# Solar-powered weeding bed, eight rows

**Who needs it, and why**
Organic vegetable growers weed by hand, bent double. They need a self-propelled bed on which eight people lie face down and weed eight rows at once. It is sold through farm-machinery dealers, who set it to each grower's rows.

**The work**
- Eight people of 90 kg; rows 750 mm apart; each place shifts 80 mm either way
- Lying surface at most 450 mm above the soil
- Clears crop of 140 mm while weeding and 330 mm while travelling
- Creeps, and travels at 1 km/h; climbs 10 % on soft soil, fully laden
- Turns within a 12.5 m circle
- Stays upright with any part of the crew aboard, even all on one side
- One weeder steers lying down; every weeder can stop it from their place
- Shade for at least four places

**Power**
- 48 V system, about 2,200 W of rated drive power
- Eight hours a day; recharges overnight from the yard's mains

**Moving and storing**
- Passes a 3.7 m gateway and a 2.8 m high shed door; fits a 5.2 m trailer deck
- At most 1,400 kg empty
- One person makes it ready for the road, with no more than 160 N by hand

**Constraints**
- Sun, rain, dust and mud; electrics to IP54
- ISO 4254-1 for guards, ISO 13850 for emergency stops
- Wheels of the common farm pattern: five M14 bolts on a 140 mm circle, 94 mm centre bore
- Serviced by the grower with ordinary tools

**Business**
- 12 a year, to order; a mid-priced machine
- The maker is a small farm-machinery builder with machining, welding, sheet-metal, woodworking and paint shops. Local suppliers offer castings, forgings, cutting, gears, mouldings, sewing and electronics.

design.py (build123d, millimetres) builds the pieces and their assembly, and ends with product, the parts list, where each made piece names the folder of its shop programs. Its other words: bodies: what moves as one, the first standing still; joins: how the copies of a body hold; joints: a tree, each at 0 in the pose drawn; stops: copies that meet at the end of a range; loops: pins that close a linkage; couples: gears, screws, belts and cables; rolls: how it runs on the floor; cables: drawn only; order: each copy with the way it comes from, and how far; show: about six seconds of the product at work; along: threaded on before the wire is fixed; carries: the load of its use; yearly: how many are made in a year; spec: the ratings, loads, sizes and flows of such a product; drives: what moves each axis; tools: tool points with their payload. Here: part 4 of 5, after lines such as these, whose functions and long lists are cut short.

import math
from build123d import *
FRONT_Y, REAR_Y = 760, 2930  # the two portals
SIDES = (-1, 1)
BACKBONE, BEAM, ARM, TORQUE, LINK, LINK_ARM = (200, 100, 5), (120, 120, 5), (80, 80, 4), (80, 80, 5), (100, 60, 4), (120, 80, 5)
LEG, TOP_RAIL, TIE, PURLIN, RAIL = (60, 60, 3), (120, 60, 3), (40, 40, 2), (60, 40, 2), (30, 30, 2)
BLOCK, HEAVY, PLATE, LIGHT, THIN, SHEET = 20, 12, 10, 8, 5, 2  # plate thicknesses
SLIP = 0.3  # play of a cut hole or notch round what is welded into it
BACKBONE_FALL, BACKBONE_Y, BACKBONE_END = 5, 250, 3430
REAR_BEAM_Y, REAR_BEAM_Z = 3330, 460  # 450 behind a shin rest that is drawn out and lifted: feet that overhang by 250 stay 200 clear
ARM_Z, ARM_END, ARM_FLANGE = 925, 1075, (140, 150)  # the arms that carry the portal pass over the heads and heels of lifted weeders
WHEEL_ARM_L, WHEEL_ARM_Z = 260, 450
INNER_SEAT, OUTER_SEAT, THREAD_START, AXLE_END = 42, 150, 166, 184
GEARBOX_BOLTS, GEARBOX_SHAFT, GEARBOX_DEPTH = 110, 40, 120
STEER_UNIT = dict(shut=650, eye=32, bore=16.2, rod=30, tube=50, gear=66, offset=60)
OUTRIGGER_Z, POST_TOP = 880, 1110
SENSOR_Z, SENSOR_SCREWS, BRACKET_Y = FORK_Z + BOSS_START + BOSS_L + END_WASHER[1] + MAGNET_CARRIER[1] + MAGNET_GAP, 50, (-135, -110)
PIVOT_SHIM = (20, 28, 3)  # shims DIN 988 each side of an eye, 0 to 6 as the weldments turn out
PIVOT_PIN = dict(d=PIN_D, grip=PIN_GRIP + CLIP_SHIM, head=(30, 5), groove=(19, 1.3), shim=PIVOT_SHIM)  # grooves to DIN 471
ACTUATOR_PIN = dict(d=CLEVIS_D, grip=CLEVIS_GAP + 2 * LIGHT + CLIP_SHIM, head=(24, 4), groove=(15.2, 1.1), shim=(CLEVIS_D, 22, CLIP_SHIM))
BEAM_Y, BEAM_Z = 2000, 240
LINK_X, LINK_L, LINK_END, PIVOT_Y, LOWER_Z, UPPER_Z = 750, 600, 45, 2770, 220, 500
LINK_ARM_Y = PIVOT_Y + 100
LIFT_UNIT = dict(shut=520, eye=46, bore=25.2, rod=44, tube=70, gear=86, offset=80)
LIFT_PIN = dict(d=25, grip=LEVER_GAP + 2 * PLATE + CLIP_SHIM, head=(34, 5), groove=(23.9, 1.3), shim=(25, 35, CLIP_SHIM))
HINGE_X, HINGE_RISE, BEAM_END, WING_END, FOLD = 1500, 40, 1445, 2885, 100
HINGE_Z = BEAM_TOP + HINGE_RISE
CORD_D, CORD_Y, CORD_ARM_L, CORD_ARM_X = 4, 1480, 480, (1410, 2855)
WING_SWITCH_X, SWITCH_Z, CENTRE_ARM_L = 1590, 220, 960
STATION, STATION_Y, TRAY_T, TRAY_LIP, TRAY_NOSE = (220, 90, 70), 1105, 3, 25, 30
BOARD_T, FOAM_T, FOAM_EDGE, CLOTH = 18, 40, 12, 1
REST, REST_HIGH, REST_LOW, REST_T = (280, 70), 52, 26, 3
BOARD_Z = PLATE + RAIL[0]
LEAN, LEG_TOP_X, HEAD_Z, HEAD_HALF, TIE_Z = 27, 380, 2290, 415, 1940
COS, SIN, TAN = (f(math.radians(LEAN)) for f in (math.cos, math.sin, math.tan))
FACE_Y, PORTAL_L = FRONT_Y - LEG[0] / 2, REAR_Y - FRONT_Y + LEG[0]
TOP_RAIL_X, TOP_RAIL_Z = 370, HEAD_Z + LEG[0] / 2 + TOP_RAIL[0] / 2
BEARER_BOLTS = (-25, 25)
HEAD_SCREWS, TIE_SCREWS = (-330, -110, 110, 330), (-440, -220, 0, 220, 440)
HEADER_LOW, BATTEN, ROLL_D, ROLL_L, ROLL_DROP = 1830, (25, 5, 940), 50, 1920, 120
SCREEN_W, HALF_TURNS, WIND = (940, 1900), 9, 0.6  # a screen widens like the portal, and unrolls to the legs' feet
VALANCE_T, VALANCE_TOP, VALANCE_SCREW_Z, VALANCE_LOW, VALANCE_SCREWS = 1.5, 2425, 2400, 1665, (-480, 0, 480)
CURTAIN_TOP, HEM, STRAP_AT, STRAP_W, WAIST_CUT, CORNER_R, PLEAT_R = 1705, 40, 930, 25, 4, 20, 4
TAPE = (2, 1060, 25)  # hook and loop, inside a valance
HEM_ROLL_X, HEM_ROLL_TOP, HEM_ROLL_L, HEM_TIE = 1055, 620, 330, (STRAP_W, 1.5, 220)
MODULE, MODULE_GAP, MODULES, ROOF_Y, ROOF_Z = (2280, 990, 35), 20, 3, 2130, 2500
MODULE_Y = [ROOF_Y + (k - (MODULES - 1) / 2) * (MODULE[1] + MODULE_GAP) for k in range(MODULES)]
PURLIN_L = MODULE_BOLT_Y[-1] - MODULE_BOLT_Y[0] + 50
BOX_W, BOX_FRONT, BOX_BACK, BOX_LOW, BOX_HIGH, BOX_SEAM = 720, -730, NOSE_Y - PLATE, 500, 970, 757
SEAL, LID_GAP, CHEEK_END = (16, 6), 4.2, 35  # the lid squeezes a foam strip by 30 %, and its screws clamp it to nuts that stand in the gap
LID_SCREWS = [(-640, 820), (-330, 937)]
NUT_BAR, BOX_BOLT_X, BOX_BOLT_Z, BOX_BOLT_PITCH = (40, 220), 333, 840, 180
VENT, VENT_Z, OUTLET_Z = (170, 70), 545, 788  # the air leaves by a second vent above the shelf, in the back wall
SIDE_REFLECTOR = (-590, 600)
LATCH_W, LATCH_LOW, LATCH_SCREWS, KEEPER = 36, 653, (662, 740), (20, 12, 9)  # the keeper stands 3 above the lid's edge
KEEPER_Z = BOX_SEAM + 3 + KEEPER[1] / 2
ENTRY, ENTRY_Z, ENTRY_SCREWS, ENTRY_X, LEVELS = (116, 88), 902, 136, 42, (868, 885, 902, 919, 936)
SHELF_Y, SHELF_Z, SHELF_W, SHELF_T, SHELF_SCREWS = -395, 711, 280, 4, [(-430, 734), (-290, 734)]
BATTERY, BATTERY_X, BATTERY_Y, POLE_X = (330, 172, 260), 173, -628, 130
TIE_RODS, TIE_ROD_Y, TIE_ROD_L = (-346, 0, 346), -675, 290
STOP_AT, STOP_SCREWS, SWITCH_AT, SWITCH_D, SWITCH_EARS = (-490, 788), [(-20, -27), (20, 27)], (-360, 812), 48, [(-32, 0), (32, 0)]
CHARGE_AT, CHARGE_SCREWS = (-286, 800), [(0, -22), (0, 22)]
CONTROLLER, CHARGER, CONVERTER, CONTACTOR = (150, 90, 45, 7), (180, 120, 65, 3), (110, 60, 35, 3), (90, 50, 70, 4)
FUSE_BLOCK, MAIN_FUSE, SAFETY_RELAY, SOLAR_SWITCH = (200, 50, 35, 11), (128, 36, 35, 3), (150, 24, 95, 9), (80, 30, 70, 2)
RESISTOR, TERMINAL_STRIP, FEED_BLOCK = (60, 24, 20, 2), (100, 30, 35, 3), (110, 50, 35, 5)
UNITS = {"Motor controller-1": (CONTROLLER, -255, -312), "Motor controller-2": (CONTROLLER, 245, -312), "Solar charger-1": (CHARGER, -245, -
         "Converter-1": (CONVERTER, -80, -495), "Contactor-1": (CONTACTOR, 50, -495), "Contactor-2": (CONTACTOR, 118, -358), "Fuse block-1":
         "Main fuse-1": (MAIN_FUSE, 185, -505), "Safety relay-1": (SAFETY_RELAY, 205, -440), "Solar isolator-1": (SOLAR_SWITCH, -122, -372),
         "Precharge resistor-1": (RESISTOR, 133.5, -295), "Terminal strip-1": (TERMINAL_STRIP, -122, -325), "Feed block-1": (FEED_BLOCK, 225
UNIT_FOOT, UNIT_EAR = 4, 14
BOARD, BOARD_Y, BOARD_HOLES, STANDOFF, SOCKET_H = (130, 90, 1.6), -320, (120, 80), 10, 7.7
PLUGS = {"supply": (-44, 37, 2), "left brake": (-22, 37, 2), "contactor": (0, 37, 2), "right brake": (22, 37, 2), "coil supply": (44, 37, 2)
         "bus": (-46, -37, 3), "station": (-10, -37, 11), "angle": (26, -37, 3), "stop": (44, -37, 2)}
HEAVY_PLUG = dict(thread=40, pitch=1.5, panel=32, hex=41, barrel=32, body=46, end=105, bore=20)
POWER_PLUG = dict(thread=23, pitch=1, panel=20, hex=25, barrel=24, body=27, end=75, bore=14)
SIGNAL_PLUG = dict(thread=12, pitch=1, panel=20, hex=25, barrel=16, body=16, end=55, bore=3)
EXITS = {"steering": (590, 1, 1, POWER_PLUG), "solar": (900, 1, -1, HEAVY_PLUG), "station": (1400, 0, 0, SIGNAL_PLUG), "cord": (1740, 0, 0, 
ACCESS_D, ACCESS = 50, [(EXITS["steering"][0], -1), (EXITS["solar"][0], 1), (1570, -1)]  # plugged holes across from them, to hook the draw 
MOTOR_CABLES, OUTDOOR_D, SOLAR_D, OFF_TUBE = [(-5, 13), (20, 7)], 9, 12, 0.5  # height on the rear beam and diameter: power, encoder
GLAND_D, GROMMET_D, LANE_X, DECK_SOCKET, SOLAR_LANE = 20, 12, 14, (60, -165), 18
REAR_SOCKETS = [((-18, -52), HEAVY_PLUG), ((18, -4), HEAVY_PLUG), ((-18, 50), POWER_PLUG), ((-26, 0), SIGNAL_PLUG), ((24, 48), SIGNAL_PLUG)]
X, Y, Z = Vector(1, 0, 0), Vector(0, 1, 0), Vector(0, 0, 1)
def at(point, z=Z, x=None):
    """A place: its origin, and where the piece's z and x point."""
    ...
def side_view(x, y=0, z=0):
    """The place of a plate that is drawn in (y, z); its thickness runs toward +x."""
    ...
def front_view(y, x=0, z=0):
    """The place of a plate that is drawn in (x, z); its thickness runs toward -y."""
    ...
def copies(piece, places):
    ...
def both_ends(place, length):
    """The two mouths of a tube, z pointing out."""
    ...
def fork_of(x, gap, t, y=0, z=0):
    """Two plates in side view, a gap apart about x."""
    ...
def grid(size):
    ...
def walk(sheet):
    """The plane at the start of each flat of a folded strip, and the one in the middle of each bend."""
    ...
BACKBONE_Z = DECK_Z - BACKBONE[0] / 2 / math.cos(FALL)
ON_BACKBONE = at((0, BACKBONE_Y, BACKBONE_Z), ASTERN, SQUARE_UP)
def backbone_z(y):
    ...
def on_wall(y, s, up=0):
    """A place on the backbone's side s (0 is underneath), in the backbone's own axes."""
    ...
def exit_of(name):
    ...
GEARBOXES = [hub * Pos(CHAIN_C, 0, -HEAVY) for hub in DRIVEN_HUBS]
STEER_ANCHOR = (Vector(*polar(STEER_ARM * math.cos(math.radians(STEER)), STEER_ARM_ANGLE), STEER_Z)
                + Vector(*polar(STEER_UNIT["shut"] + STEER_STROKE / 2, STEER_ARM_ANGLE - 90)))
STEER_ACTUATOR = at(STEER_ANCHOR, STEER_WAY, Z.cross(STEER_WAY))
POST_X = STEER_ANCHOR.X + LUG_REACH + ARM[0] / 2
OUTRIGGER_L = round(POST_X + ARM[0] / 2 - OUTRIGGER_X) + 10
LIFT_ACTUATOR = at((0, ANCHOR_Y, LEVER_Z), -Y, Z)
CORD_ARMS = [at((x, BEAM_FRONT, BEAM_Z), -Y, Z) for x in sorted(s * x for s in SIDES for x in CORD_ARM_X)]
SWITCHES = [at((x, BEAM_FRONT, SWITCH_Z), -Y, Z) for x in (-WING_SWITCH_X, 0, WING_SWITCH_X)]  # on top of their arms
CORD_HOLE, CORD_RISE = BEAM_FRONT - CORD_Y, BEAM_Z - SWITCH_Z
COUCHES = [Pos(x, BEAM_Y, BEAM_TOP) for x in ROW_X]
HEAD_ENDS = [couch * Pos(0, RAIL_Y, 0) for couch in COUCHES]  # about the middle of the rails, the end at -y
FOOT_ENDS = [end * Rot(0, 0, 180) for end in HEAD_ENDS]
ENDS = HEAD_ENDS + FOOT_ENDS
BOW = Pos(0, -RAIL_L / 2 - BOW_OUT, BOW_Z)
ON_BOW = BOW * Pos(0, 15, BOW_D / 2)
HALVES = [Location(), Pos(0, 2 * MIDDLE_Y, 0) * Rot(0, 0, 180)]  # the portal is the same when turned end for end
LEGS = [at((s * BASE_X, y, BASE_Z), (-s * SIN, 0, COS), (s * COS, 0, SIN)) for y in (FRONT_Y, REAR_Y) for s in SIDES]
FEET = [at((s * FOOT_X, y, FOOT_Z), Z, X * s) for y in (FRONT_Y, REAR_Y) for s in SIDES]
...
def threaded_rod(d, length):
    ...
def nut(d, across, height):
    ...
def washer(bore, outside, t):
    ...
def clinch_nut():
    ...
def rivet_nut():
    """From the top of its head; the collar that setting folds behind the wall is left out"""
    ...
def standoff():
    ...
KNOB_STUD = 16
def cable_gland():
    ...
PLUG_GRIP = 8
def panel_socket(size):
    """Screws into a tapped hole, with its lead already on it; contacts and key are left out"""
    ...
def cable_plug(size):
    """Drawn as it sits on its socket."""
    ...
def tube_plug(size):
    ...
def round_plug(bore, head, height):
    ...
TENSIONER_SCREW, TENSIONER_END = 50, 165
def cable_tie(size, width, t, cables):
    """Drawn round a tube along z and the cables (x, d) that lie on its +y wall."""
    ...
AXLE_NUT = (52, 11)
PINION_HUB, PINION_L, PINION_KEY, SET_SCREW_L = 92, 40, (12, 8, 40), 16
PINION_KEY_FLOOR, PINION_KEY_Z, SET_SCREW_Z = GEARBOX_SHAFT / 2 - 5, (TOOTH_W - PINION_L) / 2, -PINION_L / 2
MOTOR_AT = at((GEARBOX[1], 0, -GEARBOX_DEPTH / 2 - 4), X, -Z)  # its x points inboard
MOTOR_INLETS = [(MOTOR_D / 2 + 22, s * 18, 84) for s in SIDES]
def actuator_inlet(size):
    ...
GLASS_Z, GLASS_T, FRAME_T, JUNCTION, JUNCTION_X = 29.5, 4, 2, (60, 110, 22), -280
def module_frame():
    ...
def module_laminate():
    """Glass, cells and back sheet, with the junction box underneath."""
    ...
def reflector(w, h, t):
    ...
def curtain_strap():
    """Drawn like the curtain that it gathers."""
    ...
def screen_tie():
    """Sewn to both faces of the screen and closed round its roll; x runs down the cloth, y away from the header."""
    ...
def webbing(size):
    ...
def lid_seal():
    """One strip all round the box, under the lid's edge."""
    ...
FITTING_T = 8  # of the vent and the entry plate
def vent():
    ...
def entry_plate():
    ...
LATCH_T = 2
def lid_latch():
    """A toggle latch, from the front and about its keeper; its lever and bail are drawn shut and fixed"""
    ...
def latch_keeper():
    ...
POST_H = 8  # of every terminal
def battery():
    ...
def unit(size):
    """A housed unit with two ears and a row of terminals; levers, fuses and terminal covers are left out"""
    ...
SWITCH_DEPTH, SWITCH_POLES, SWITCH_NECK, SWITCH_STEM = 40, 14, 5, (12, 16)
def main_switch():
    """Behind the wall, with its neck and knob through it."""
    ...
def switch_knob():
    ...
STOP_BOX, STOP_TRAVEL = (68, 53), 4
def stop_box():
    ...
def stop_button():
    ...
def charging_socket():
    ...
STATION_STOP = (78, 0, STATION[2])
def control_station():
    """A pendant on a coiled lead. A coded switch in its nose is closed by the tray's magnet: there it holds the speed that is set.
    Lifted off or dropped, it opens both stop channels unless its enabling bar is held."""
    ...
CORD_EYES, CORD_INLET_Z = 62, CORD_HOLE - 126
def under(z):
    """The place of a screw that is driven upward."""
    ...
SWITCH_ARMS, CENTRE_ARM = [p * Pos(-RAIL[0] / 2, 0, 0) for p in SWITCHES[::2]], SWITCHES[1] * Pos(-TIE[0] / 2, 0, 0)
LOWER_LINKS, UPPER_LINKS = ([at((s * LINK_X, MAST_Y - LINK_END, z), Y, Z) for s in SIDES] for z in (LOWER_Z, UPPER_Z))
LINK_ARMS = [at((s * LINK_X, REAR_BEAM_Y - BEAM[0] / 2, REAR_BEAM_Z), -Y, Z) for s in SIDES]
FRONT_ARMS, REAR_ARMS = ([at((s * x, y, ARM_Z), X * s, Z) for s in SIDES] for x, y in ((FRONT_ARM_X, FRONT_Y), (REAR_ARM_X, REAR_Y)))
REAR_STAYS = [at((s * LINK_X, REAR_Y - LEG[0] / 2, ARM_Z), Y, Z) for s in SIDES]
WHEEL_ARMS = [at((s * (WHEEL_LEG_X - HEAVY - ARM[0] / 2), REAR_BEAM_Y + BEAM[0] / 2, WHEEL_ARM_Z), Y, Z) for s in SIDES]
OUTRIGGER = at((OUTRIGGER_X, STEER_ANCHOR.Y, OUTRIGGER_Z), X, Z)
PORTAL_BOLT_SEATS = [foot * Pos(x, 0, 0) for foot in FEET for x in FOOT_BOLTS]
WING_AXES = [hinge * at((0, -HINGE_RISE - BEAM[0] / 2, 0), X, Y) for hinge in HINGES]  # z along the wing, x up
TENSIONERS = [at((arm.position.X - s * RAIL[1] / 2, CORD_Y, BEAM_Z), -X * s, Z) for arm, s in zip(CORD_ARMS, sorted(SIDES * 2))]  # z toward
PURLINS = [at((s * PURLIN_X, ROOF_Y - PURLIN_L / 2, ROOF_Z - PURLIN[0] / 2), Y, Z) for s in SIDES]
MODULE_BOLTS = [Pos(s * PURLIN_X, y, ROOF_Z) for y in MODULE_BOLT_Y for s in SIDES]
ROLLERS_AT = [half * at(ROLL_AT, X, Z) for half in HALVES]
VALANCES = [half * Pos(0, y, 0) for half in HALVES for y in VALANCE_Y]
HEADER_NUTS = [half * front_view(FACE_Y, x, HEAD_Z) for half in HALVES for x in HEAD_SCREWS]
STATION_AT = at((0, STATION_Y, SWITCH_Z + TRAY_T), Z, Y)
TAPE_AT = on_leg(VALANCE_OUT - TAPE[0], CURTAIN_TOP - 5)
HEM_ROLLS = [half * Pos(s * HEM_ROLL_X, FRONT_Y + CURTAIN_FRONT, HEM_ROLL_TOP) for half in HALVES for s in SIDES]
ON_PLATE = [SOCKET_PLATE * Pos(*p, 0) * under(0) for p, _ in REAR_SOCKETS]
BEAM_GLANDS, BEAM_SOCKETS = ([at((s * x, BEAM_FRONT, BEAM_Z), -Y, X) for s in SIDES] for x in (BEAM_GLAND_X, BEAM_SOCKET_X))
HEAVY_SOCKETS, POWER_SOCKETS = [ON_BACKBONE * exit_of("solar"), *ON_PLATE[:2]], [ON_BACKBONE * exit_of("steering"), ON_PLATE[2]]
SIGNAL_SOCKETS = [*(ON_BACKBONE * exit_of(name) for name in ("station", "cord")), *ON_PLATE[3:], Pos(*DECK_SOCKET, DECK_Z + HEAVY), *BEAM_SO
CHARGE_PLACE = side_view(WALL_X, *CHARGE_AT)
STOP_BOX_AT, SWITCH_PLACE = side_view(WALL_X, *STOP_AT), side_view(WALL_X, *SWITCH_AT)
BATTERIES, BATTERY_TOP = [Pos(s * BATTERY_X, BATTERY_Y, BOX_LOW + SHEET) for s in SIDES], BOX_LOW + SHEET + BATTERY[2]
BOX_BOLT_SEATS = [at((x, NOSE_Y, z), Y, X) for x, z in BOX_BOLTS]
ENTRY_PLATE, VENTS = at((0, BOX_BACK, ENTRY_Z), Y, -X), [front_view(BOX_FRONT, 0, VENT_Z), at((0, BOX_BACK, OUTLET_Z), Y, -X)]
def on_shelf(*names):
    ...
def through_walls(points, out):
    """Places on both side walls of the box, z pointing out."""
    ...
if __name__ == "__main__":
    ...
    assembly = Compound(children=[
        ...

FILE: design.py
        *copies(pan_screw(5, 16), [couch * Pos(*p, 0) * under(BOARD_Z - RAIL[2]) for couch in COUCHES for p in BOARD_PILOTS]),  # Couch screw
        *copies(make_rest_bow(), [end * BOW for end in ENDS]),  # Rest bow
        *copies(make_rest_plate(), [end * ON_BOW for end in ENDS]),  # Rest plate
        *copies(make_rest_pad(), [end * ON_BOW * front_view(REST[1] / 2, 0, REST_T) for end in HEAD_ENDS]),  # Head pad
        *copies(make_rest_pad(), [end * ON_BOW * front_view(REST[1] / 2, 0, REST_T) for end in FOOT_ENDS]),  # Shin pad

        *copies(make_leg(), [foot * Rot(0, -LEAN, 0) for foot in FEET]),  # Leg
        *copies(make_portal_head(), [half * at((-HEAD_HALF, FRONT_Y, HEAD_Z), X, Z) for half in HALVES]),  # Portal head
        *copies(make_portal_tie(), [half * at((TIE_HALF, FACE_Y + TIE[1] / 2, TIE_Z), -X, -Z) for half in HALVES]),  # Portal tie
        *copies(make_top_rail(), [half * at((TOP_RAIL_X, FACE_Y + PLATE, TOP_RAIL_Z), Y, Z) for half in HALVES]),  # Top rail
        *copies(make_rail_cap(), [half * front_view(FACE_Y + PLATE, s * TOP_RAIL_X, TOP_RAIL_Z) for half in HALVES for s in SIDES]),  # Rail cap
        *copies(make_curtain_rail(), [half * LEGS[1] * at((VALANCE_OUT - RAIL[0] / 2, -LEG[1] / 2, CURTAIN_RAIL_UP), Y, Z) for half in HALVES]),  # Curtain rail
        *copies(make_leg_foot(), [foot * Pos(0, 0, -PLATE) for foot in FEET]),  # Leg foot
        *copies(washer(*THICK_WASHER), PORTAL_BOLT_SEATS),  # Portal washer
        *copies(hex_bolt(12, 30), [p * Pos(0, 0, THICK_WASHER[2]) for p in PORTAL_BOLT_SEATS]),  # Portal bolt
        *copies(make_header(), [half * front_view(FACE_Y, 0, TIE_Z) for half in HALVES]),  # Header
        *copies(make_screen(), HALVES),  # Screen
        *copies(make_screen_roller(), ROLLERS_AT),  # Screen roller
        *copies(screen_tie(), [half * walk(SCREEN)[0][1].location * at((0, s * (SCREEN_W[0] / 2 - 120), 0), -Y, X) for half in HALVES for s in SIDES]),  # Screen tie
        *copies(make_batten(), [half * at((-BATTEN[2] / 2, FACE_Y - SHEET - CLOTH - BATTEN[1] / 2, TIE_Z), X, Z) for half in HALVES]),  # Batten
        *copies(pan_screw(4.8, 19), [half * front_view(FACE_Y - SHEET - CLOTH - BATTEN[1], x, TIE_Z) for half in HALVES for x in TIE_SCREWS]),  # Batten screw
        *copies(rivet_nut(), [*HEADER_NUTS, *(p * q for p in VALANCES for q in valance_screws()[::2])]),  # Rivet nut
        *copies(button_screw(16), [p * Pos(0, 0, SHEET) for p in HEADER_NUTS]),  # Header screw
        *copies(make_valance(), VALANCES),  # Valance
        *copies(button_screw(16), [p * q for p in VALANCES for q in valance_screws(VALANCE_T)[::2]]),  # Upper valance screw
        *copies(pan_screw(4.8, 16), [p * q for p in VALANCES for q in valance_screws(VALANCE_T)[1::2]]),  # Lower valance screw
        *copies(make_curtain(), LEGS[1:3]),  # Curtain
        *copies(make_mirrored_curtain(), LEGS[::3]),  # Mirrored curtain
        *copies(make_curtain_skirt(), LEGS[1:3]),  # Curtain skirt
        *copies(make_mirrored_skirt(), LEGS[::3]),  # Mirrored skirt
        *copies(make_hem_roll(), HEM_ROLLS),  # Hem roll
        *copies(webbing(HEM_TIE), [p * Pos(0, CLOTH, -10) for p in HEM_ROLLS]),  # Hem tie
        *copies(webbing((TAPE[1], TAPE[0], TAPE[2])), [p * at((TAPE_AT[0], 0, TAPE_AT[1]), (-SIN, 0, COS), -Y) for p in VALANCES]),  # Curtain tape
        *copies(curtain_strap(), [*LEGS[1:3], *(leg * Pos(0, 0, 2 * STRAP_AT) * Rot(180, 0, 0) for leg in LEGS[::3])]),  # Strap

        *copies(make_roof_bearer(), [half * front_view(FACE_Y, 0, ROOF_Z) for half in HALVES]),  # Roof bearer
        *copies(make_purlin(), PURLINS),  # Purlin
        *copies(hex_bolt(10, 16), [half * front_view(FACE_Y - THIN, s * TOP_RAIL_X, TOP_RAIL_Z + z) for half in HALVES for s in SIDES for z in BEARER_BOLTS]),  # Bearer bolt
        *copies(module_frame(), [Pos(0, y, ROOF_Z) for y in MODULE_Y]),  # Module frame
        *copies(module_laminate(), [Pos(0, y, ROOF_Z) for y in MODULE_Y]),  # Solar module
        *copies(cap_screw(8, 16), [p * under(-PURLIN[2]) for p in MODULE_BOLTS]),  # Module bolt
        *copies(nut(8, 13, 9.2), [p * Pos(0, 0, FRAME_T) for p in MODULE_BOLTS]),  # Module nut
        *copies(reflector(100, 28, 36), [p * under(0) for p in REFLECTORS]),  # Roof reflector

        Location() * make_box_shell(),  # Box shell
        side_view(-WALL_X) * make_left_box_side(),  # Left box side
        side_view(WALL_X - SHEET) * make_right_box_side(),  # Right box side
        Location() * make_lid_top(),  # Lid top
        *copies(make_lid_cheek(), fork_of(0, BOX_W + 2 * LID_GAP, SHEET)),  # Lid cheek
        Location() * lid_seal(),  # Lid seal
        front_view(BOX_FRONT - LID_GAP - SHEET, 0, KEEPER_Z) * latch_keeper(),  # Latch keeper
        front_view(BOX_FRONT, 0, KEEPER_Z) * lid_latch(),  # Lid latch
        *copies(pan_screw(4.8, 13), [front_view(BOX_FRONT - LATCH_T, 0, z) for z in LATCH_SCREWS]),  # Latch screw
        *copies(clinch_nut(), [*through_walls(LID_SCREWS, 0), *(p * under(0) for p in through_walls(SHELF_SCREWS, -SHEET - SLIP - SHELF_T))]),  # Clinch nut
        *copies(washer(*NYLON_WASHER), through_walls(LID_SCREWS, LID_GAP + SHEET)),  # Lid washer
        *copies(button_screw(12), through_walls(LID_SCREWS, LID_GAP + SHEET + NYLON_WASHER[2])),  # Lid screw
        *copies(make_nut_bar(), [front_view(BOX_BACK - SHEET, s * BOX_BOLT_X, BOX_BOLT_Z) for s in SIDES]),  # Nut bar
        *copies(washer(*WASHER), BOX_BOLT_SEATS),  # Box washer
        *copies(hex_bolt(10, 25), [p * Pos(0, 0, WASHER[2]) for p in BOX_BOLT_SEATS]),  # Box bolt
        *copies(vent(), VENTS),  # Vent
        ENTRY_PLATE * entry_plate(),  # Entry plate
        *copies(pan_screw(4.8, 16), [p * Pos(s * x / 2, 0, FITTING_T) for p, x in (*((p, VENT[0] - 24) for p in VENTS), (ENTRY_PLATE, ENTRY_SCREWS)) for s in SIDES]),  # Box screw
        *copies(reflector(70, 30, 5), [at((s * WALL_X, *SIDE_REFLECTOR), X * s, Y) for s in SIDES]),  # Side reflector
        Pos(0, BATTERY_Y, BOX_LOW + SHEET) * make_battery_frame(),  # Battery frame
        Pos(0, BATTERY_Y, 0) * under(BOX_LOW) * round_plug(6, 12, 4),  # Drain plug
        *copies(battery(), BATTERIES),  # Battery
        Pos(0, TIE_ROD_Y, BATTERY_TOP) * make_battery_bar(),  # Battery bar
        *copies(threaded_rod(8, TIE_ROD_L), [Pos(x, TIE_ROD_Y, (BOX_LOW + BATTERY_TOP + THIN + TIE_ROD_L) / 2) for x in TIE_RODS]),  # Tie rod
        *copies(nut(8, 13, 9.2), [Pos(x, TIE_ROD_Y, 0) * p for p in (under(BOX_LOW), Pos(0, 0, BATTERY_TOP + THIN)) for x in TIE_RODS]),  # Tie rod nut
        Pos(0, SHELF_Y, 0) * make_shelf(),  # Shelf
        *copies(button_screw(12), through_walls(SHELF_SCREWS, 0)),  # Shelf screw
        *copies(unit(CONTROLLER), on_shelf("Motor controller-1", "Motor controller-2")),  # Motor controller
        *copies(unit(CHARGER), on_shelf("Solar charger-1")),  # Solar charger
        *copies(unit(CONVERTER), on_shelf("Converter-1")),  # Converter
        *copies(unit(CONTACTOR), on_shelf("Contactor-1", "Contactor-2")),  # Contactor
        *copies(unit(RESISTOR), on_shelf("Precharge resistor-1")),  # Precharge resistor
        *copies(unit(TERMINAL_STRIP), on_shelf("Terminal strip-1")),  # Terminal strip
        *copies(unit(FUSE_BLOCK), on_shelf("Fuse block-1")),  # Fuse block
        *copies(unit(FEED_BLOCK), on_shelf("Feed block-1")),  # Feed block
        *copies(unit(MAIN_FUSE), on_shelf("Main fuse-1")),  # Main fuse
        *copies(unit(SAFETY_RELAY), on_shelf("Safety relay-1")),  # Safety relay
        *copies(unit(SOLAR_SWITCH), on_shelf("Solar isolator-1")),  # Solar isolator
        *copies(cap_screw(4, 8), [Pos(*p, SHELF_Z + UNIT_FOOT) for p in UNIT_SCREWS]),  # Unit screw
        *copies(standoff(), [Pos(*p, SHELF_Z) for p in BOARD_SCREWS]),  # Standoff
        Pos(0, BOARD_Y, SHELF_Z + STANDOFF) * make_control_board(),  # Control board
        *copies(cap_screw(3, 6), [Pos(*p, BOARD_TOP) for p in BOARD_SCREWS]),  # Board screw
        SWITCH_PLACE * main_switch(),  # Main switch
        SWITCH_PLACE * Pos(0, 0, SWITCH_NECK) * switch_knob(),  # Main switch knob
        *copies(cap_screw(4, 10), [SWITCH_PLACE * Pos(*p, 0) for p in SWITCH_EARS]),  # Main switch screw
        STOP_BOX_AT * stop_box(),  # Stop box
        STOP_BOX_AT * Pos(0, 0, STOP_BOX[1]) * stop_button(),  # Stop button
        *copies(cap_screw(4, 10), [STOP_BOX_AT * Pos(*p, 0) * under(-SHEET) for p in STOP_SCREWS]),  # Stop box screw
        CHARGE_PLACE * charging_socket(),  # Charging socket
        *copies(cap_screw(4, 10), [CHARGE_PLACE * Pos(*p, 0) * under(-SHEET) for p in CHARGE_SCREWS]),  # Charging socket screw
        STATION_AT * control_station(),  # Control station
        STATION_AT * Pos(*STATION_STOP) * stop_button(),  # Station stop button

        *copies(panel_socket(HEAVY_PLUG), HEAVY_SOCKETS),  # Heavy socket
        *copies(cable_plug(HEAVY_PLUG), HEAVY_SOCKETS),  # Heavy plug
        *copies(panel_socket(POWER_PLUG), POWER_SOCKETS),  # Power socket
        *copies(cable_plug(POWER_PLUG), POWER_SOCKETS),  # Power plug
        *copies(panel_socket(SIGNAL_PLUG), SIGNAL_SOCKETS),  # Signal socket
        *copies(cable_plug(SIGNAL_PLUG), SIGNAL_SOCKETS),  # Signal plug
        *copies(cable_gland(), BEAM_GLANDS),  # Gland
        *copies(round_plug(ACCESS_D, ACCESS_D + 6, 3), [ON_BACKBONE * on_wall(*hole) for hole in ACCESS]),  # Access plug
        *copies(cable_tie(LEG, 4.8, 1.3, [(-SOLAR_LANE, SOLAR_D)]), [LEGS[0] * Pos(0, 0, up) * Rot(0, 0, 90) for up in (800, 1380)]),  # Short tie
        *copies(cable_tie(LEG, 4.8, 1.3, [(0, SOLAR_D)]), [at((x, FRONT_Y, ARM_Z), -X, Z) for x in (-420, -680)]),  # Front tie
        *copies(cable_tie(TORQUE, 9, 1.6, [(0, OUTDOOR_D)]), [at((x, STEER_ANCHOR.Y, OUTRIGGER_Z), -X, Z) for x in (380, 720)]),  # Arm tie
        *copies(cable_tie(BEAM, 9, 1.6, MOTOR_CABLES), [at((s * x, REAR_BEAM_Y, REAR_BEAM_Z), -X, Z) for s in SIDES for x in (450, 1030)]),  # Beam tie
        *copies(tube_plug(BEAM), [axis * Pos(0, 0, WING_END - HINGE_X) for axis in WING_AXES]),  # Beam plug
        *copies(tube_plug(LINK), [p for link in LOWER_LINKS for p in both_ends(link, LINK_L + 2 * LINK_END)]),  # Link plug
        *copies(tube_plug(LINK_ARM), [p * Pos(0, 0, REAR_BEAM_Y - BEAM[0] / 2 - LINK_ARM_Y) for p in LINK_ARMS]),  # Link arm plug
        *copies(tube_plug(LEG), [*(p for tubes, length in ((UPPER_LINKS, LINK_L + 2 * LINK_END), (REAR_STAYS, STAY_L)) for tube in tubes for p in both_ends(tube, length)), *(p * Pos(0, 0, ARM_END - abs(p.position.X)) for p in FRONT_ARMS + REAR_ARMS)]),  # Square plug
        *copies(tube_plug(ARM), [*(p * Pos(0, 0, WHEEL_ARM_L) for p in WHEEL_ARMS), Pos(POST_X, STEER_ANCHOR.Y, POST_TOP)]),  # Arm plug
        OUTRIGGER * Pos(0, 0, OUTRIGGER_L) * tube_plug(TORQUE),  # Outrigger plug
        *copies(tube_plug(PURLIN), [p for purlin in PURLINS for p in both_ends(purlin, PURLIN_L)]),  # Purlin plug
        *copies(tube_plug(RAIL), [p * Pos(0, 0, CORD_ARM_L) for p in CORD_ARMS + SWITCH_ARMS]),  # Small plug
        CENTRE_ARM * Pos(0, 0, CENTRE_ARM_L) * tube_plug(TIE),  # Centre plug
        *copies(round_plug(ROLL_D - 2 * ROLL_WALL, ROLL_D, 5), [p for roller in ROLLERS_AT for p in both_ends(roller * Pos(0, 0, -ROLL_L / 2), ROLL_L)]),  # Roller plug
    ])


# ---------------------------------------------------------------- cables

def xyz(point):
    return [round(v, 3) for v in Vector(point)]


def spot(place, point=(0, 0, 0)):
    return (place * Pos(*point)).position

def cable(d, corners, bodies=("chassis",), finish="black rubber"):
    """A cable through corners that are rounded to three and a half diameters; bodies names what holds its last marks."""
    points = [Vector(c) for c in corners]
    ways = [(b - a).normalized() for a, b in zip(points, points[1:])]
    marks = [(points[0], ways[0])]
    for p, a, b in zip(points[1:], ways, ways[1:]):
        back = max(3.5 * d * math.tan(math.radians(a.get_angle(b)) / 2), 1.5 * d)
        marks += [(p - a * back, a), (p + b * back, b)]
    marks.append((points[-1], ways[-1]))
    held = ["chassis"] * (len(marks) - len(bodies)) + list(bodies)
    return {"d": d, "finish": finish, "through": [[body, xyz(p), xyz(way)] for body, (p, way) in zip(held, marks)]}


def terminal(name, k):
    size, x, y = UNITS[name]
    return Vector(x + terminals(size)[k], y, SHELF_Z + size[2] + POST_H)


def port(k, n):
    """The terminals of a motor controller, from the inner end: brake, bus in, bus out, minus, plus, motor, encoder."""
    return terminal(f"Motor controller-{k + 1}", n if k else CONTROLLER[3] - 1 - n)


def plug(name):
    return Vector(PLUGS[name][0], BOARD_Y + PLUGS[name][1], BOARD_TOP + SOCKET_H)


def pole(k, s):
    return spot(BATTERIES[k], (s * POLE_X, 0, BATTERY[2] + POST_H))


def above(point, z):
    return Vector(point.X, point.Y, z)


def wire(d, a, b, z, finish="black rubber"):
    """A lead inside the box, arched from terminal to terminal."""
    return cable(d, [a, above(a, z), above(b, z), b], finish=finish)


def trunk(start, s, level, turn=-290):
    """From a terminal through the entry plate and past the steering hub into the backbone."""
    z = LEVELS[level]
    return [start, above(start, min(z, LEVELS[-2])), (s * ENTRY_X, turn, z), (s * ENTRY_X, -205, z), (s * 78, -120, z), (s * 78, 70, z), (s * LANE_X, 200, z), (s * LANE_X, BACKBONE_Y, z)]


def lane(s, level, y):
    return Vector(s * LANE_X, y, backbone_z(y) + LEVELS[level] - BACKBONE_Z)


def leaving(name, s):
    """The end of a cable's run in the backbone, into the back of its socket."""
    socket, (y, level, side, size) = ON_BACKBONE * exit_of(name), EXITS[name]
    if side:
        return [spot(socket, (0, 0, LANE_X - BACKBONE[1] / 2)), spot(socket, (0, 0, size["bore"]))]
    return [lane(s, level, y - 120), spot(socket, (0, 0, BACKBONE_Z - LEVELS[level] - BACKBONE[0] / 2)), spot(socket, (0, 0, size["bore"]))]


def to_plate(start, s, level, k, turn):
    """From a terminal through the whole backbone to the socket k of the plate on its end."""
    return [*trunk(start, s, level, turn), lane(s, level, BACKBONE_END - 250), spot(ON_PLATE[k], (0, 0, -90)), spot(ON_PLATE[k], (0, 0, REAR_SOCKETS[k][1]["bore"]))]


def from_plug(socket, size, lead=60):
    return [spot(socket, (0, 0, size["end"] + z)) for z in (0, lead)]


def to_motor(k, far):
    """The power lead (0) or the encoder lead (1) of a wheel motor."""
    s, (up, d) = SIDES[k], MOTOR_CABLES[far]
    start, inlet = from_plug(ON_PLATE[3 * far + k], (HEAVY_PLUG, SIGNAL_PLUG)[far], 80), spot(GEARBOXES[k] * MOTOR_AT, MOTOR_INLETS[far == (s > 0)])
    y, z = REAR_BEAM_Y + BEAM[0] / 2 + (d + OFF_TUBE) / 2, REAR_BEAM_Z + up
    return cable(d, [*start, (s * 160, start[1].Y, z), (s * 330, y, z), (inlet.X, y, z), (inlet.X, inlet.Y, z), inlet])


def behind(size, d):
    """How far from a tube's axis a cable lies on it."""
    return (size[1] + d + OFF_TUBE) / 2


def on_left_leg(up):
    return spot(LEGS[0], (-behind(LEG, SOLAR_D), -SOLAR_LANE, up))


def junction(k, s):
    return Vector(JUNCTION_X, MODULE_Y[k] + s * JUNCTION[1] / 2, ROOF_Z + GLASS_Z - JUNCTION[2] / 2)


def under_frames(x):
    """The dips of a lead under the frames where two modules meet, from the front."""
    return [(x, (a + b) / 2 + y, z) for a, b in zip(MODULE_Y, MODULE_Y[1:]) for y, z in ((-170, junction(0, 1).Z), (-90, ROOF_Z - 8), (90, ROOF_Z - 8), (170, junction(0, 1).Z))]


def inlet(actuator, size, lead):
    return [spot(actuator, (*actuator_inlet(size)[:2], -lead)), spot(actuator, actuator_inlet(size))]


def switch_inlet(k, s=0, lead=80):
    return [spot(SWITCHES[k], (CORD_RISE, -18 * s, CORD_INLET_Z - z)) for z in (lead, 0)]


def pull_cord(k):
    s, switch, body = SIDES[k // 2], SWITCHES[(k + 1) // 2], ("left wing", "row beam", "right wing")[(k + 1) // 2]
    return cable(CORD_D, [switch.position + Vector(s * CORD_EYES, -CORD_HOLE, CORD_RISE), spot(TENSIONERS[k], (0, 0, TENSIONER_END))], [body] * 2, "red plastic")


def to_wing(k):
    """The leads of a wing's cord switch: one inside the row beam, and one that crosses to the wing along the hinge's axis."""
    s, socket, z = SIDES[k], BEAM_SOCKETS[k], HINGE_Z
    inside = [*switch_inlet(1, s)[::-1], spot(BEAM_GLANDS[k], (0, 0, 90)), *(spot(p, (0, 0, -BEAM[1] / 2)) for p in (BEAM_GLANDS[k], socket)), spot(socket, (0, 0, SIGNAL_PLUG["bore"]))]
    across = [*from_plug(socket, SIGNAL_PLUG, 40), (s * HINGE_X, BEAM_Y - 190, z), (s * HINGE_X, BEAM_Y - 290, z), *switch_inlet(2 * k, lead=50)]
    return [cable(7, inside, ["row beam"] * 10), cable(7, across, ["row beam"] * 5 + [("left wing", "right wing")[k]] * 5)]


def precharge_lead(k):
    """From a second lug on a pole of the second contactor."""
    start, end = terminal("Contactor-2", 2 + k) + Vector(0, 7, -POST_H / 2), terminal("Precharge resistor-1", k)
    return cable(4, [start, above(end, start.Z), end])


def from_wall(place, end, z, *via):
    """From a unit on the box's wall up and over to a terminal."""
    bend = spot(place, (0, 0, -45))
    return [spot(place), bend, above(bend, z), *((x, y, z) for x, y in via), above(end, z), end]


def switch_pole(s):
    return spot(SWITCH_PLACE, (s * SWITCH_POLES, 0, -SWITCH_DEPTH))


FEED, FUSES, RELAY, STRIP, RED = "Feed block-1", "Fuse block-1", "Safety relay-1", "Terminal strip-1", "red rubber"
CHARGE_OUT, CHARGE_IN = terminal("Solar charger-1", 2), terminal("Main fuse-1", 0)
# Rails
#   51.2 V, 150 A: two batteries in series, main fuse, main switch, feed block (cores of 25 mm2, drawn 10); it feeds only the contactors and the converter
#   51.2 V switched, 150 A: from the feed block through both contactors to the fuse block, whose plus has no other source; controllers and actuators take 113 A at their peak
#   24 V, 4 A: converter, to the control board and the safety relay
#   24 V switched, 3 A: safety relay to the first contactor's coil, and to the control board for the second one's coil and both brakes
#   5 V, 0.5 A: regulator on the control board, for its logic, the joystick, the speed knob and the angle sensor
#   42 V (57 V open on a cold day), 33 A: three solar modules in parallel, twin lead of 6 mm2 and M40 plug of 70 A, through the isolator to the tracking charger
#   57 V, 24 A: from the charger through its own fuse to the batteries, so that it charges with the main switch off
#   57 V, 25 A: charging socket to a fuse of 30 A in the feed block; the yard's mains charger refills the batteries in five hours
#   minus: from the batteries to the fuse block, and on to the feed block
# Loads
#   wheel motors, 24 A, 50 A peak: a controller each, fed by two cores of 10 mm2 and a fuse of 60 A; cable of 13 with three phases of 6 mm2 and the brake's pair, M40 plug of 70 A
#   motor encoders: their controller, screened cable of 7
#   motor brakes, 24 V 0.8 A: a switched output of the control board each, looped through the controller's terminals
#   steering and lift actuators, 5 A and 8 A: drivers built in, cables of 9 with supply and CAN from the fuse block, M23 plugs of 30 A
#   angle sensor, 0.5 to 4.5 V: an input of the control board, cable of 7
#   control station: seventeen cores in a cable of 8, parted at the terminal strip. Four stop and two start cores go to the safety relay; eleven to the control board:
#     5 V, ground, two for steering, two for speed, up, down, forward, reverse, and a signal that the enabling bar is held
#   two stop buttons and three cord switches: two channels in series to the safety relay, which drops both contactors and the brakes
# Dead man: in the station, each stop channel also runs through a contact of the enabling bar and, in parallel with it, one of the coded tray switch.
# Broken cores: joystick and speed knob each give two opposed signals of 0.5 to 4.5 V. If one leaves that band, or a pair's sum leaves 5 V by 0.4,
# the board stops the drives and drops the second contactor and the brakes; an open ground also opens forward and reverse.
# Start: the safety relay closes only when the station's start button is pressed and let go, and the mirror contacts show both contactors open.
# The first contactor then fills the drives' capacitors through the resistor, 2.6 A at most; the board closes the second across it when the
# controllers report full voltage, and drives off only after the speed knob has been at zero.
# The leads of batteries, main switch, contactor poles, resistor, controller supplies and charger output are single cores; the others have two or more.
# The branch plugs beside each module's junction box, with a fuse of 15 A each, are left out
CABLES = [
    wire(10, pole(0, 1), pole(1, -1), 810),
    wire(10, pole(1, 1), terminal("Main fuse-1", 2), 810, RED),
    cable(10, [terminal("Main fuse-1", 1), above(terminal("Main fuse-1", 1), SWITCH_AT[1]), (275, -485, SWITCH_AT[1]), (290, -440, SWITCH_AT[1]), switch_pole(-1) - X * 55, switch_pole(-1)], finish=RED),
    cable(10, [switch_pole(1), switch_pole(1) - X * 50, above(terminal(FEED, 2), SWITCH_AT[1]), terminal(FEED, 2)], finish=RED),
    wire(10, pole(0, -1), terminal(FUSES, 2), 805),
    wire(10, terminal(FEED, 3), terminal("Contactor-1", 0), 880, RED),
    wire(10, terminal("Contactor-1", 1), terminal("Contactor-2", 2), 825, RED),
    wire(10, terminal("Contactor-2", 3), terminal(FUSES, 7), 865, RED),
    *map(precharge_lead, (0, 1)),
    wire(8, terminal(FUSES, 8), terminal(FEED, 1), 810),
    wire(8, terminal(FUSES, 1), terminal("Solar charger-1", 1), 815),
    wire(7, terminal(FUSES, 3), port(0, 4), 830, RED),
    wire(7, terminal(FUSES, 0), port(0, 3), 790),
    wire(7, terminal(FUSES, 10), port(1, 3), 790),
    wire(7, terminal(FUSES, 9), port(1, 4), 800, RED),
    wire(5, terminal(FEED, 0), terminal("Converter-1", 1), 780),
    wire(5, terminal("Converter-1", 0), plug("supply"), 785),
    wire(5, terminal("Converter-1", 2), terminal(RELAY, 0), 840),
    wire(5, terminal(RELAY, 1), terminal("Contactor-1", 2), 835),
    wire(5, terminal(RELAY, 2), terminal("Contactor-1", 3), 835),
    wire(5, terminal(RELAY, 3), terminal("Contactor-2", 1), 835),
    wire(5, terminal(RELAY, 4), plug("stop"), 845),
    wire(5, terminal(RELAY, 5), plug("coil supply"), 835),
    wire(5, terminal(RELAY, 6), terminal(STRIP, 2), 855),
    cable(5, from_wall(STOP_BOX_AT, terminal(RELAY, 8), 835)),
    cable(9, from_wall(CHARGE_PLACE, terminal(FEED, 4), 870, (320, -360))),
    wire(5, terminal(STRIP, 1), plug("station"), 775),
    wire(5, plug("contactor"), terminal("Contactor-2", 0), 810),
    *(cable(5, [plug(name), above(plug(name), 795), (SIDES[k] * 62, -262, 795), above(port(k, 0), 795), port(k, 0)]) for k, name in enumerate(("left brake", "right brake"))),
    wire(5, plug("bus"), port(0, 1), 855),
    wire(5, port(0, 2), port(1, 1), 860),
    wire(5, port(1, 2), terminal(FUSES, 6), 885),
    *(cable(d, to_plate(port(k, 5 + far), SIDES[k], 2 + far, 3 * far + k, UNITS["Motor controller-1"][2]))
      for k in (0, 1) for far, (_, d) in enumerate(MOTOR_CABLES)),
    *(to_motor(k, far) for k in (0, 1) for far in (0, 1)),
    cable(7, [plug("angle"), above(plug("angle"), ENTRY_Z), (0, -290, ENTRY_Z), (0, -205, ENTRY_Z), (0, -205, 965), (*DECK_SOCKET, 965), spot(SIGNAL_SOCKETS[4], (0, 0, SIGNAL_PLUG["bore"]))]),
    cable(7, [spot(SIGNAL_SOCKETS[4], (0, 0, SIGNAL_PLUG["end"])), (*DECK_SOCKET, SENSOR_Z - 14), (0, DECK_SOCKET[1] + 15, SENSOR_Z - 14), (0, -85, SENSOR_Z - 14), (0, -50, SENSOR_Z + 6), (0, -18, SENSOR_Z + 6)]),
    cable(8, [*trunk(terminal(STRIP, 0), -1, 0, -312), *leaving("station", -1)]),
    # The station's lead stretches to 5 m, so that a driver on foot walks beside the wing; its coils are left out
    cable(8, [*from_plug(SIGNAL_SOCKETS[0], SIGNAL_PLUG, 80), (0, STATION_Y + 360, 400), *(spot(STATION_AT, (STATION[0] / 2 + x, 0, STATION[2] / 2)) for x in (120, 0))], ["row beam"] * 3),
    cable(7, [*trunk(terminal(RELAY, 7), 1, 0), *leaving("cord", 1)]),
    cable(7, [*from_plug(SIGNAL_SOCKETS[1], SIGNAL_PLUG), (0, CORD_Y + 350, 400), *switch_inlet(1, lead=120)], ["row beam"] * 3),
    *to_wing(0), *to_wing(1),
    cable(OUTDOOR_D, [*trunk(terminal(FUSES, 4), 1, 1), *leaving("steering", 1)]),
    cable(OUTDOOR_D, [*from_plug(POWER_SOCKETS[0], POWER_PLUG), *((x, STEER_ANCHOR.Y + behind(TORQUE, OUTDOOR_D), OUTRIGGER_Z) for x in (300, POST_X + 30)),
                      (POST_X + 110, STEER_ANCHOR.Y + 85, 960), *inlet(STEER_ACTUATOR, STEER_UNIT, 210)], ["steering actuator"]),
    cable(OUTDOOR_D, to_plate(terminal(FUSES, 5), 1, 4, 2, -350)),
    cable(OUTDOOR_D, [*from_plug(ON_PLATE[2], POWER_PLUG), *inlet(LIFT_ACTUATOR, LIFT_UNIT, 140)], ["lift actuator"]),
    cable(SOLAR_D, [*trunk(terminal("Solar isolator-1", 1), -1, 1), *leaving("solar", -1)]),
    cable(SOLAR_D, [*from_plug(HEAVY_SOCKETS[0], HEAVY_PLUG), *((x, FRONT_Y + behind(LEG, SOLAR_D), ARM_Z) for x in (-330, -760)), (-760, FRONT_Y + behind(LEG, SOLAR_D), 1000),
                    on_left_leg(720), on_left_leg(1760), (JUNCTION_X, FRONT_Y + 70, HEAD_Z - 60), (JUNCTION_X, FRONT_Y + 70, junction(0, -1).Z), junction(0, -1)]),
    *(cable(OUTDOOR_D, [junction(k, 1), *under_frames(JUNCTION_X)[4 * k:4 * k + 4], junction(k + 1, -1)]) for k in range(MODULES - 1)),
    wire(SOLAR_D, terminal("Solar isolator-1", 0), terminal("Solar charger-1", 0), 835),
    cable(8, [CHARGE_IN, *((p.X, y, 820) for p, y in ((CHARGE_IN, CHARGE_IN.Y), (CHARGE_IN, -565), (CHARGE_OUT, -565), (CHARGE_OUT, CHARGE_OUT.Y))), CHARGE_OUT], finish=RED),
    *map(pull_cord, range(len(TENSIONERS))),
]


# ---------------------------------------------------------------- product

def one(name, k=0):
    """The name of the copy k, counted from 0."""
    return f"{name}-{k + 1}"


def lot(name, count, k=0):
    """The names of the k-th set of so many copies."""
    return [one(name, k * count + i) for i in range(count)]


def pick(name, *ks):
    return [one(name, k) for k in ks]


def made(material, finish, *names, **more):
    return {name: {"folder": name.lower().replace(" ", "_"), "material": material, "finish": finish, **more} for name in names}


def standard(size, *names):
    return {name: {"bought": size, "finish": "zinc steel"} for name in names}


def bought(what, material, finish, grams, *threads, **more):
    return {"bought": what, "material": material, "finish": finish, "grams": grams, **({"threads": list(threads)} if threads else {}), **more}


def thread(male, d, pitch, start, end):
    return {"male": male, "d": d, "pitch": pitch, "from": xyz(start), "to": xyz(end)}


def tapped(d, pitch, points, depth, z=0):
    return [thread(False, d, pitch, (*p, z), (*p, z + depth)) for p in points]


def connector(kind, what, size, *grams):
    coupling = lambda male: thread(male, size["thread"], size["pitch"], (0, 0, size["barrel"] - PLUG_GRIP), (0, 0, size["barrel"]))
    return {f"{kind} socket": bought(f"panel socket with M{size['panel']} x 1.5 thread, {what}", "brass", "nickel", grams[0], thread(True, size["panel"], 1.5, (0, 0, 0), (0, 0, -8)), coupling(True)),
            f"{kind} plug": bought(f"cable plug, {what}", "brass and PA6", "black plastic", grams[1], coupling(False))}


def rope_switch(head):
    return bought(f"pull-cord stop switch, {head} head, latching, 2 NC, IP67", "aluminium", "yellow paint", 650, *(thread(False, 6, 1, (0, 0, z), (12, 0, z)) for z in SWITCH_SCREWS))


def shim_pack(size, grams):
    return bought(f"pack of shim rings {size[0]} x {size[1]}, {size[2]} thick in all, stainless, DIN 988", "stainless steel 304", "stainless steel", grams)


def plastic_plug(size, grams):
    return bought(f"ribbed end plug for tube {size[0]} x {size[1]} x {size[2]}", "LDPE", "black plastic", grams)


S355, S235, DC01, ALU = "structural steel S355", "mild steel S235", "steel DC01", "aluminium 5052-H32"
DARK, WHITE, BLUE, ZINC = "#23262d paint", "white paint", "#1a6fe0 paint", "zinc steel"
BIG_WHEEL = "implement wheel: lugged tyre 7.00-16, 8 ply, 1100 kg at 3.5 bar and 10 km/h, on a W6 x 16 disc rim, 5 x 140 x 94"  # it bears 930 kg with eight aboard
SMALL_WHEEL = "implement wheel: lugged tyre 640 x 165, 6 ply, 650 kg at 2.5 bar, on a 5.5 x 13 disc rim, 5 x 140 x 94"
GEAR_MOTOR = "brushless gear motor 290 N m 25 rpm, 48 V 1 kW, bevel-helical gearbox, encoder, spring brake 24 V with hand release, IP65"
STEERER = "electric linear actuator 48 V, 4500 N, 24 mm/s, stroke 450, eyes 16.2, self-locking, CAN driver, IP66"  # 585 N m at full lock; the laden tyre scrubs with 490
LIFTER = "electric linear actuator 48 V, 16000 N push and pull, 8 mm/s, stroke 300, eyes 25.2, self-locking, safety nut, CAN driver, IP66"
GAS_STRUT = "gas spring 14/28, stroke 300, length 743, 1600 N, with clevises DIN 71752 G 10 x 20 and lock nuts"  # 1940 N with the wing down
PENDANT = ("pendant control station with two-channel Hall joystick and speed knob 0.5 to 4.5 V, direction switch, rocker, start button, enabling bar 3 NO, "
           "coded magnetic safety switch 2 NO, emergency stop 2 NC, magnet foot and coiled lead of 17 cores, IP65")
SOLAR = "framed solar module 450 W 42 V, 2280 x 990 x 35"
BIG_BEARING, SMALL_BEARING = "taper roller bearing 32010 X, 50 x 80 x 20", "taper roller bearing 30207, 35 x 72 x 18.25"
STOPPER, ISOLATOR = "emergency stop button in a housing with rear entry, 2 NC, IP65", "battery main switch 60 V 150 A, with its gasket for a hole of 48.5, IP66"
SPINDLE_THREAD = thread(True, 2 * OUTER_R, 1.5, (0, 0, THREAD_START), (0, 0, AXLE_END))

PIECES = {
    **made(S355, DARK, "Backbone", "Backbone cap", "Socket plate", "Rear beam", "Gusset", "Anchor ear", "Lift stop", "Tow eye", "Link arm", "Link bracket", "Wheel leg", "Jack lug",
           "Wheel arm", "Axle rib", "Rear post", "Rear stay", "Rear arm", "Foot pad", "Front arm", "Arm flange", "Nose plate", "Nose cheek", "Nose floor", "Nose deck", "Box carrier", "Doubler", "Outrigger",
           "Steering post", "Actuator lug", "Fork crown", "Fork leg", "Fork rib", "Steering boss", "Steering lever", "Lower link", "Upper link", "Torque tube", "Lift lever",
           "Pivot sleeve", "Row beam", "Beam cap", "Mast", "Hinge plate", "Spring anchor", "Wing beam", "Wing cap", "Wing lug", "Spring lug", "Cord arm", "Switch arm", "Centre arm",
           "Saddle", "Clamp plate", "Couch rail", "Roof bearer", "Purlin", "Battery bar"),
    **made(S355, WHITE, "Leg", "Portal head", "Portal tie", "Top rail", "Rail cap", "Curtain rail", "Leg foot"),
    **made(S235, DARK, "Guard band", "Guard cover", "Hood band", "Hood cover", "Guard spacer", "Sensor bracket", "Station tray", "Wing handle",
           "Lift guard top", "Lift guard side", "Lift guard spacer"),
    **made(S235, ZINC, "Rest bow", "Rest plate", "Shelf", "Nut bar", "Lift spacer", "End washer"),
    **made("steel C45", DARK, "Hub"),
    **made("steel C45", ZINC, "Chain wheel", "Pivot pin"),
    **made("alloy steel 42CrMo4", ZINC, "Actuator pin", "Lift pin"),
    **made("steel C45", "steel", "Bearing spacer"),
    **made("alloy steel 42CrMo4", "blackened steel", "Stub axle", "Kingpin", threads=[SPINDLE_THREAD]),  # from bar that is sold quenched and tempered, as are the actuator and lift pins
    **made(DC01, BLUE, "Box shell", "Left box side", "Right box side", "Battery frame", "Lid top", "Lid cheek"),
    **made(ALU, WHITE, "Header", "Valance"),
    **made("aluminium 6063-T6", WHITE, "Screen roller"),
    **made("aluminium 6063-T6", DARK, "Batten"),
    **made("fabric", "white plastic", "Screen", "Curtain", "Mirrored curtain", "Curtain skirt", "Mirrored skirt", "Hem roll"),
    **made("fabric", "black plastic", "Couch cover"),
    **made("plywood", "birch", "Couch board"),
    **made("foam", "grey foam", "Couch foam"),
    "Head pad": {"folder": "rest_pad", "material": "foam", "finish": "#2f62c8 plastic"},
    "Shin pad": {"folder": "rest_pad", "material": "foam", "finish": "black plastic"},
    **made("FR4", "green", "Control board"),
    **standard("ISO4017 M12x30", "Axle bolt", "Portal bolt"), **standard("ISO4017 M14x30", "Wheel bolt"), **standard("ISO4017 M10x30", "Gearbox bolt"),
    **standard("ISO4017 M16x60", "Wing stop", "Lift stop screw"), **standard("ISO4017 M10x140", "Clamp bolt"), **standard("ISO4017 M10x25", "Box bolt"),
    **standard("ISO4017 M10x16", "Bearer bolt"), **standard("ISO4017 M12x60", "Jack screw"), **standard("ROD M8x290", "Tie rod"),
    **standard("ISO4762 M8x30", "Chain wheel screw"), **standard("ISO4762 M6x75", "Guard screw"), **standard("ISO4762 M6x55", "Lift guard screw"), **standard("ISO4762 M6x12", "Cord switch screw"),
    **standard("ISO4762 M5x8", "Row stop"), **standard("ISO4762 M8x16", "Module bolt"), **standard("ISO4762 M4x10", "Sensor screw", "Stop box screw", "Main switch screw", "Charging socket screw"),
    **standard("ISO4762 M4x8", "Unit screw", "Tray screw"), **standard("ISO4762 M3x6", "Board screw"), **standard("ISO4026 M8x16", "Set screw"),
    **standard("ISO7380 M6x12", "Bracket screw", "Lid screw", "Shelf screw"), **standard("ISO7380 M6x16", "Socket plate screw", "Header screw", "Upper valance screw"),
    **standard("TAPPING 4.8x16", "Lower valance screw", "Box screw"), **standard("TAPPING 4.8x19", "Batten screw"), **standard("TAPPING 4.8x13", "Latch screw"),
    **standard("ISO4032 M16", "Wing stop nut", "Lift stop nut"), **standard("ISO4035 M12", "Jack nut"), **standard("ISO7040 M8", "Module nut", "Tie rod nut"), **standard("CLINCH M6", "Clinch nut"),
    **standard("ISO7089 M10", "Gearbox washer", "Box washer", "Clamp washer"), **standard("ISO4032 M8", "Tensioner nut"),
    "Portal washer": bought("heavy washer DIN 6340, 13 x 35 x 5", "steel", ZINC, 32),
    "Bearing shim": bought("shim ring 35 x 45 x 1, steel, DIN 988, with more of 0.1 and 0.15 as measured", "steel", "steel", 5),
    "Pivot shim": shim_pack(PIVOT_SHIM, 7), "Clip shim": shim_pack(PIVOT_PIN["shim"], 7),
    "Small clip shim": shim_pack(ACTUATOR_PIN["shim"], 4), "Large clip shim": shim_pack(LIFT_PIN["shim"], 11),
    "Guide roller": bought("acetal spacer sleeve 10.5 x 20 x 50", "acetal (POM)", "black plastic", 16),
    "Lid washer": {"bought": "NYLON M6", "finish": "black plastic"},
    "Weld nut": bought("hexagon weld nut DIN 929 M8, plain", "mild steel", DARK, 6, *tapped(8, 1.25, [(0, 0)], 6.5)),
    "Rivet nut": bought("steel rivet nut M6 with a small head, for a hole of 9 and a wall to 3", "steel", ZINC, 3.4, thread(False, 6, 1, (0, 0, -8), (0, 0, -14.5))),
    "Couch screw": bought("pan-head wood screw 5 x 16", "steel", ZINC, 3, thread(True, 5, -2.2, (0, 0, 0), (0, 0, -16))),
    "Magnet carrier": bought("marked magnet carrier 32 x 9 with two screw holes, for a Hall angle sensor", "aluminium", "aluminium", 19),
    "Magnet screw": {"bought": "ISO4762 M5x16", "material": "stainless steel 304", "finish": "stainless steel"},
    "Standoff": bought("brass board spacer M3 x 10 with a stud of 6", "brass", "brass", 2.2,
                       thread(True, 3, 0.5, (0, 0, 0), (0, 0, -6)), thread(False, 3, 0.5, (0, 0, STANDOFF), (0, 0, STANDOFF - 6))),
    "Kingpin key": bought("parallel key DIN 6885 A 8 x 7 x 80", "steel C45", "steel", 34),
    "Pinion key": bought("parallel key DIN 6885 B 12 x 8 x 40", "steel C45", "steel", 30),
    "Circlip": bought("circlip DIN 471 20 x 1.2", "spring steel", "blackened spring steel", 1.3, flexible=True),
    "Small circlip": bought("circlip DIN 471 16 x 1", "spring steel", "blackened spring steel", 0.7, flexible=True),
    "Large circlip": bought("circlip DIN 471 25 x 1.2", "spring steel", "blackened spring steel", 1.9, flexible=True),
    "Lock pin": bought("detent pin 12 x 110 with ring, stainless, 68 kN double shear", "stainless steel 304", "stainless steel", 121),
    "Star knob": bought("star knob 40, M8x16 stud, DIN 6336", "PA6-GF30", "black plastic", 29, thread(True, 8, 1.25, (0, 0, 0), (0, 0, -KNOB_STUD))),
    "Gland": bought("cable gland M20 x 1.5, cable 7 to 13 mm, nylon, IP68", "PA6", "black plastic", 13, thread(True, GLAND_D, 1.5, (0, 0, 0), (0, 0, -8))),
    **connector("Heavy", "M40 power connector, 4 pins of 70 A and 4 for signals, keyed, IP67", HEAVY_PLUG, 230, 420),
    **connector("Power", "M23 power connector, 8 pins, 30 A, keyed, IP67", POWER_PLUG, 70, 130),
    **connector("Signal", "M12 connector, 17 pins, keyed, IP67", SIGNAL_PLUG, 25, 22),
    "Bush": bought("flanged composite bush 20 x 23 x 21.5, flange 30", "mild steel strip with sintered bronze and PTFE lining", "tin-plated steel", 20),
    "Inner cup": bought(BIG_BEARING, "bearing steel 100Cr6", "ground steel", 116), "Inner cone": bought(BIG_BEARING, "bearing steel 100Cr6", "ground steel", 255),
    "Outer cup": bought(SMALL_BEARING, "bearing steel 100Cr6", "ground steel", 106), "Outer cone": bought(SMALL_BEARING, "bearing steel 100Cr6", "ground steel", 215),
    "Hub seal": bought("rotary shaft seal 60 x 80 x 8, type A, nbr", "rubber", "black rubber", 39),
    "Kingpin seal": bought("rotary shaft seal 32 x 72 x 8, type A, nbr", "rubber", "black rubber", 45),
    "Axle nut": bought("self-locking slotted nut GUK M35 x 1.5", "steel", ZINC, 90, thread(False, 2 * OUTER_R, 1.5, (0, 0, 0), (0, 0, AXLE_NUT[1]))),
    "Hub cap": bought("rubber-coated end cover 72 x 9, nbr", "rubber", "black rubber", 45),
    "Front rim": bought(BIG_WHEEL, "steel", WHITE, 9000), "Front tyre": bought(BIG_WHEEL, "rubber", "black rubber", 15000),
    "Rear rim": bought(SMALL_WHEEL, "steel", "#55585e paint", 7000), "Rear tyre": bought(SMALL_WHEEL, "rubber", "black rubber", 9000),
    "Gearbox": bought(GEAR_MOTOR, "cast iron", DARK, 12500, *tapped(10, 1.5, grid((GEARBOX_BOLTS,) * 2), -20)),
    "Gearbox shaft": bought(GEAR_MOTOR, "steel C45", "steel", 1500),
    "Wheel motor": bought(GEAR_MOTOR, "aluminium", DARK, 5500), "Motor brake": bought(GEAR_MOTOR, "steel", DARK, 1800),
    "Pinion": bought("sprocket 16B-1, 15 teeth, bore 40 with keyway 12 and set screw M8", "steel C45", "steel", 2190,
                     thread(False, 8, 1.25, (GEARBOX_SHAFT / 2 + 3.3, 0, SET_SCREW_Z), (PINION_HUB / 2, 0, SET_SCREW_Z))),
    "Chain": bought("roller chain 16B-1, simplex, 54 pitches", "steel", "steel", 3700),
    "Steering actuator": bought(STEERER, "aluminium and zinc", "black paint", 4800), "Steering rod": bought(STEERER, "stainless steel", "black paint", 1900),
    "Lift actuator": bought(LIFTER, "aluminium and zinc", "black paint", 9000), "Lift rod": bought(LIFTER, "stainless steel", "chrome", 3000),
    "Gas spring tube": bought(GAS_STRUT, S235, "black paint", 440), "Gas spring rod": bought(GAS_STRUT, "steel C35", "chrome", 500),
    "Gas spring pin": bought("clevis pin 10 x 26 with head and circlip groove, for a clevis G 10", "steel", ZINC, 19),
    "Gas spring circlip": bought("circlip DIN 471 10 x 1", "spring steel", "blackened spring steel", 0.3, flexible=True),
    "Angle sensor": bought("contactless Hall angle sensor 5 V, 180 degrees for 0.5 to 4.5 V, IP67", "PBT-GF30", "black plastic", 35, *tapped(4, 0.7, [(s * SENSOR_SCREWS / 2, 0) for s in SIDES], 8, 6)),
    "Cord switch": rope_switch("double"), "Left cord switch": rope_switch("left"), "Right cord switch": rope_switch("right"),
    "Cord tensioner": bought("stop-cord tensioner M8 with housed end spring and cord grip", "stainless steel 304", "stainless steel", 190,
                             thread(True, 8, 1.25, (0, 0, -TENSIONER_SCREW), (0, 0, TENSIONER_SCREW))),
    "Control station": bought(PENDANT, "ABS", "black plastic", 1100), "Station stop button": bought(PENDANT, "PA6", "red plastic", 28),
    "Tray magnet": bought("coded magnet for a magnetic safety switch, IP67", "PBT-GF30", "red plastic", 40),
    "Charging socket": bought("two-pole DC charging socket 60 V 35 A with sprung flap and rear entry, IP54", "PA6", "black plastic", 90, *tapped(4, 0.7, CHARGE_SCREWS, 10)),
    "Module frame": bought(SOLAR, "aluminium", "#1c2130 paint", 2600), "Solar module": bought(SOLAR, "glass", "#27305a paint", 21500),
    "Roof reflector": bought("self-adhesive corner reflector 100 x 28 x 36", "acrylic", "#2a2030 plastic", 45),
    "Side reflector": bought("self-adhesive reflector 70 x 30", "acrylic", "white plastic", 10),
    "Strap": bought("lashing strap 25 with cam buckle", "fabric", "black plastic", 60),
    "Screen tie": bought("hook-and-loop webbing tie 25", "fabric", "white plastic", 8),
    "Hem tie": bought("webbing tie 25", "fabric", "white plastic", 6),
    "Curtain tape": bought("hook-and-loop tape 25, self-adhesive hook half and sew-on loop half", "fabric", "white plastic", 30),
    "Lid seal": bought("self-adhesive EPDM foam strip 16 x 6", "foam", "black foam", 35),
    "Lid latch": bought("toggle latch 110 x 36, wire bail, for padlock, 1600 N", "steel", DARK, 130),
    "Latch keeper": bought("weld-on keeper 20 wide for a toggle latch", "mild steel", BLUE, 16),
    "Vent": bought("louvred filter vent 170 x 70, IP54", "ABS", "black plastic", 70),
    "Entry plate": bought("cable entry plate with 10 membrane grommets for cables 5 to 14, IP65", "TPE", "black rubber", 110),
    "Battery": bought("lithium iron phosphate battery 25.6 V 120 Ah, 150 A, with protection circuit and thermistor", "ABS", "grey plastic", 26000),
    "Motor controller": bought("brushless motor controller 48 V, 30 A, 60 A peak, CAN", "aluminium", "aluminium", 700),
    "Solar charger": bought("tracking solar charger, step-up and step-down, 60 V 35 A to 48 V", "aluminium", "#2b6cb0 paint", 1250),
    "Converter": bought("DC converter 48 V to 24 V, 100 W", "aluminium", "aluminium", 300),
    "Contactor": bought("DC contactor 48 V 150 A with mirror contact, coil 24 V", "PA6", "black plastic", 520),
    "Precharge resistor": bought("wirewound resistor 22 ohm 25 W in an aluminium case", "aluminium", "aluminium", 35),
    "Terminal strip": bought("covered terminal strip, eighteen ways in two tiers", "PA6", "grey plastic", 110),
    "Fuse block": bought("two-pole distribution block with fuses and bus terminals, 58 V 150 A, covered", "PA6", "grey plastic", 310),
    "Feed block": bought("two-pole distribution block with two fused ways, 58 V 150 A, covered", "PA6", "grey plastic", 180),
    "Main fuse": bought("covered twin fuse holder with fuses 80 V 125 A and 40 A", "PA6", "black plastic", 190),
    "Solar isolator": bought("two-pole DC isolator 250 V 40 A", "PA6", "grey plastic", 150),
    "Safety relay": bought("safety relay 24 V, two channels, monitored start and feedback loop, contacts 6 A", "PA6", "yellow plastic", 220),
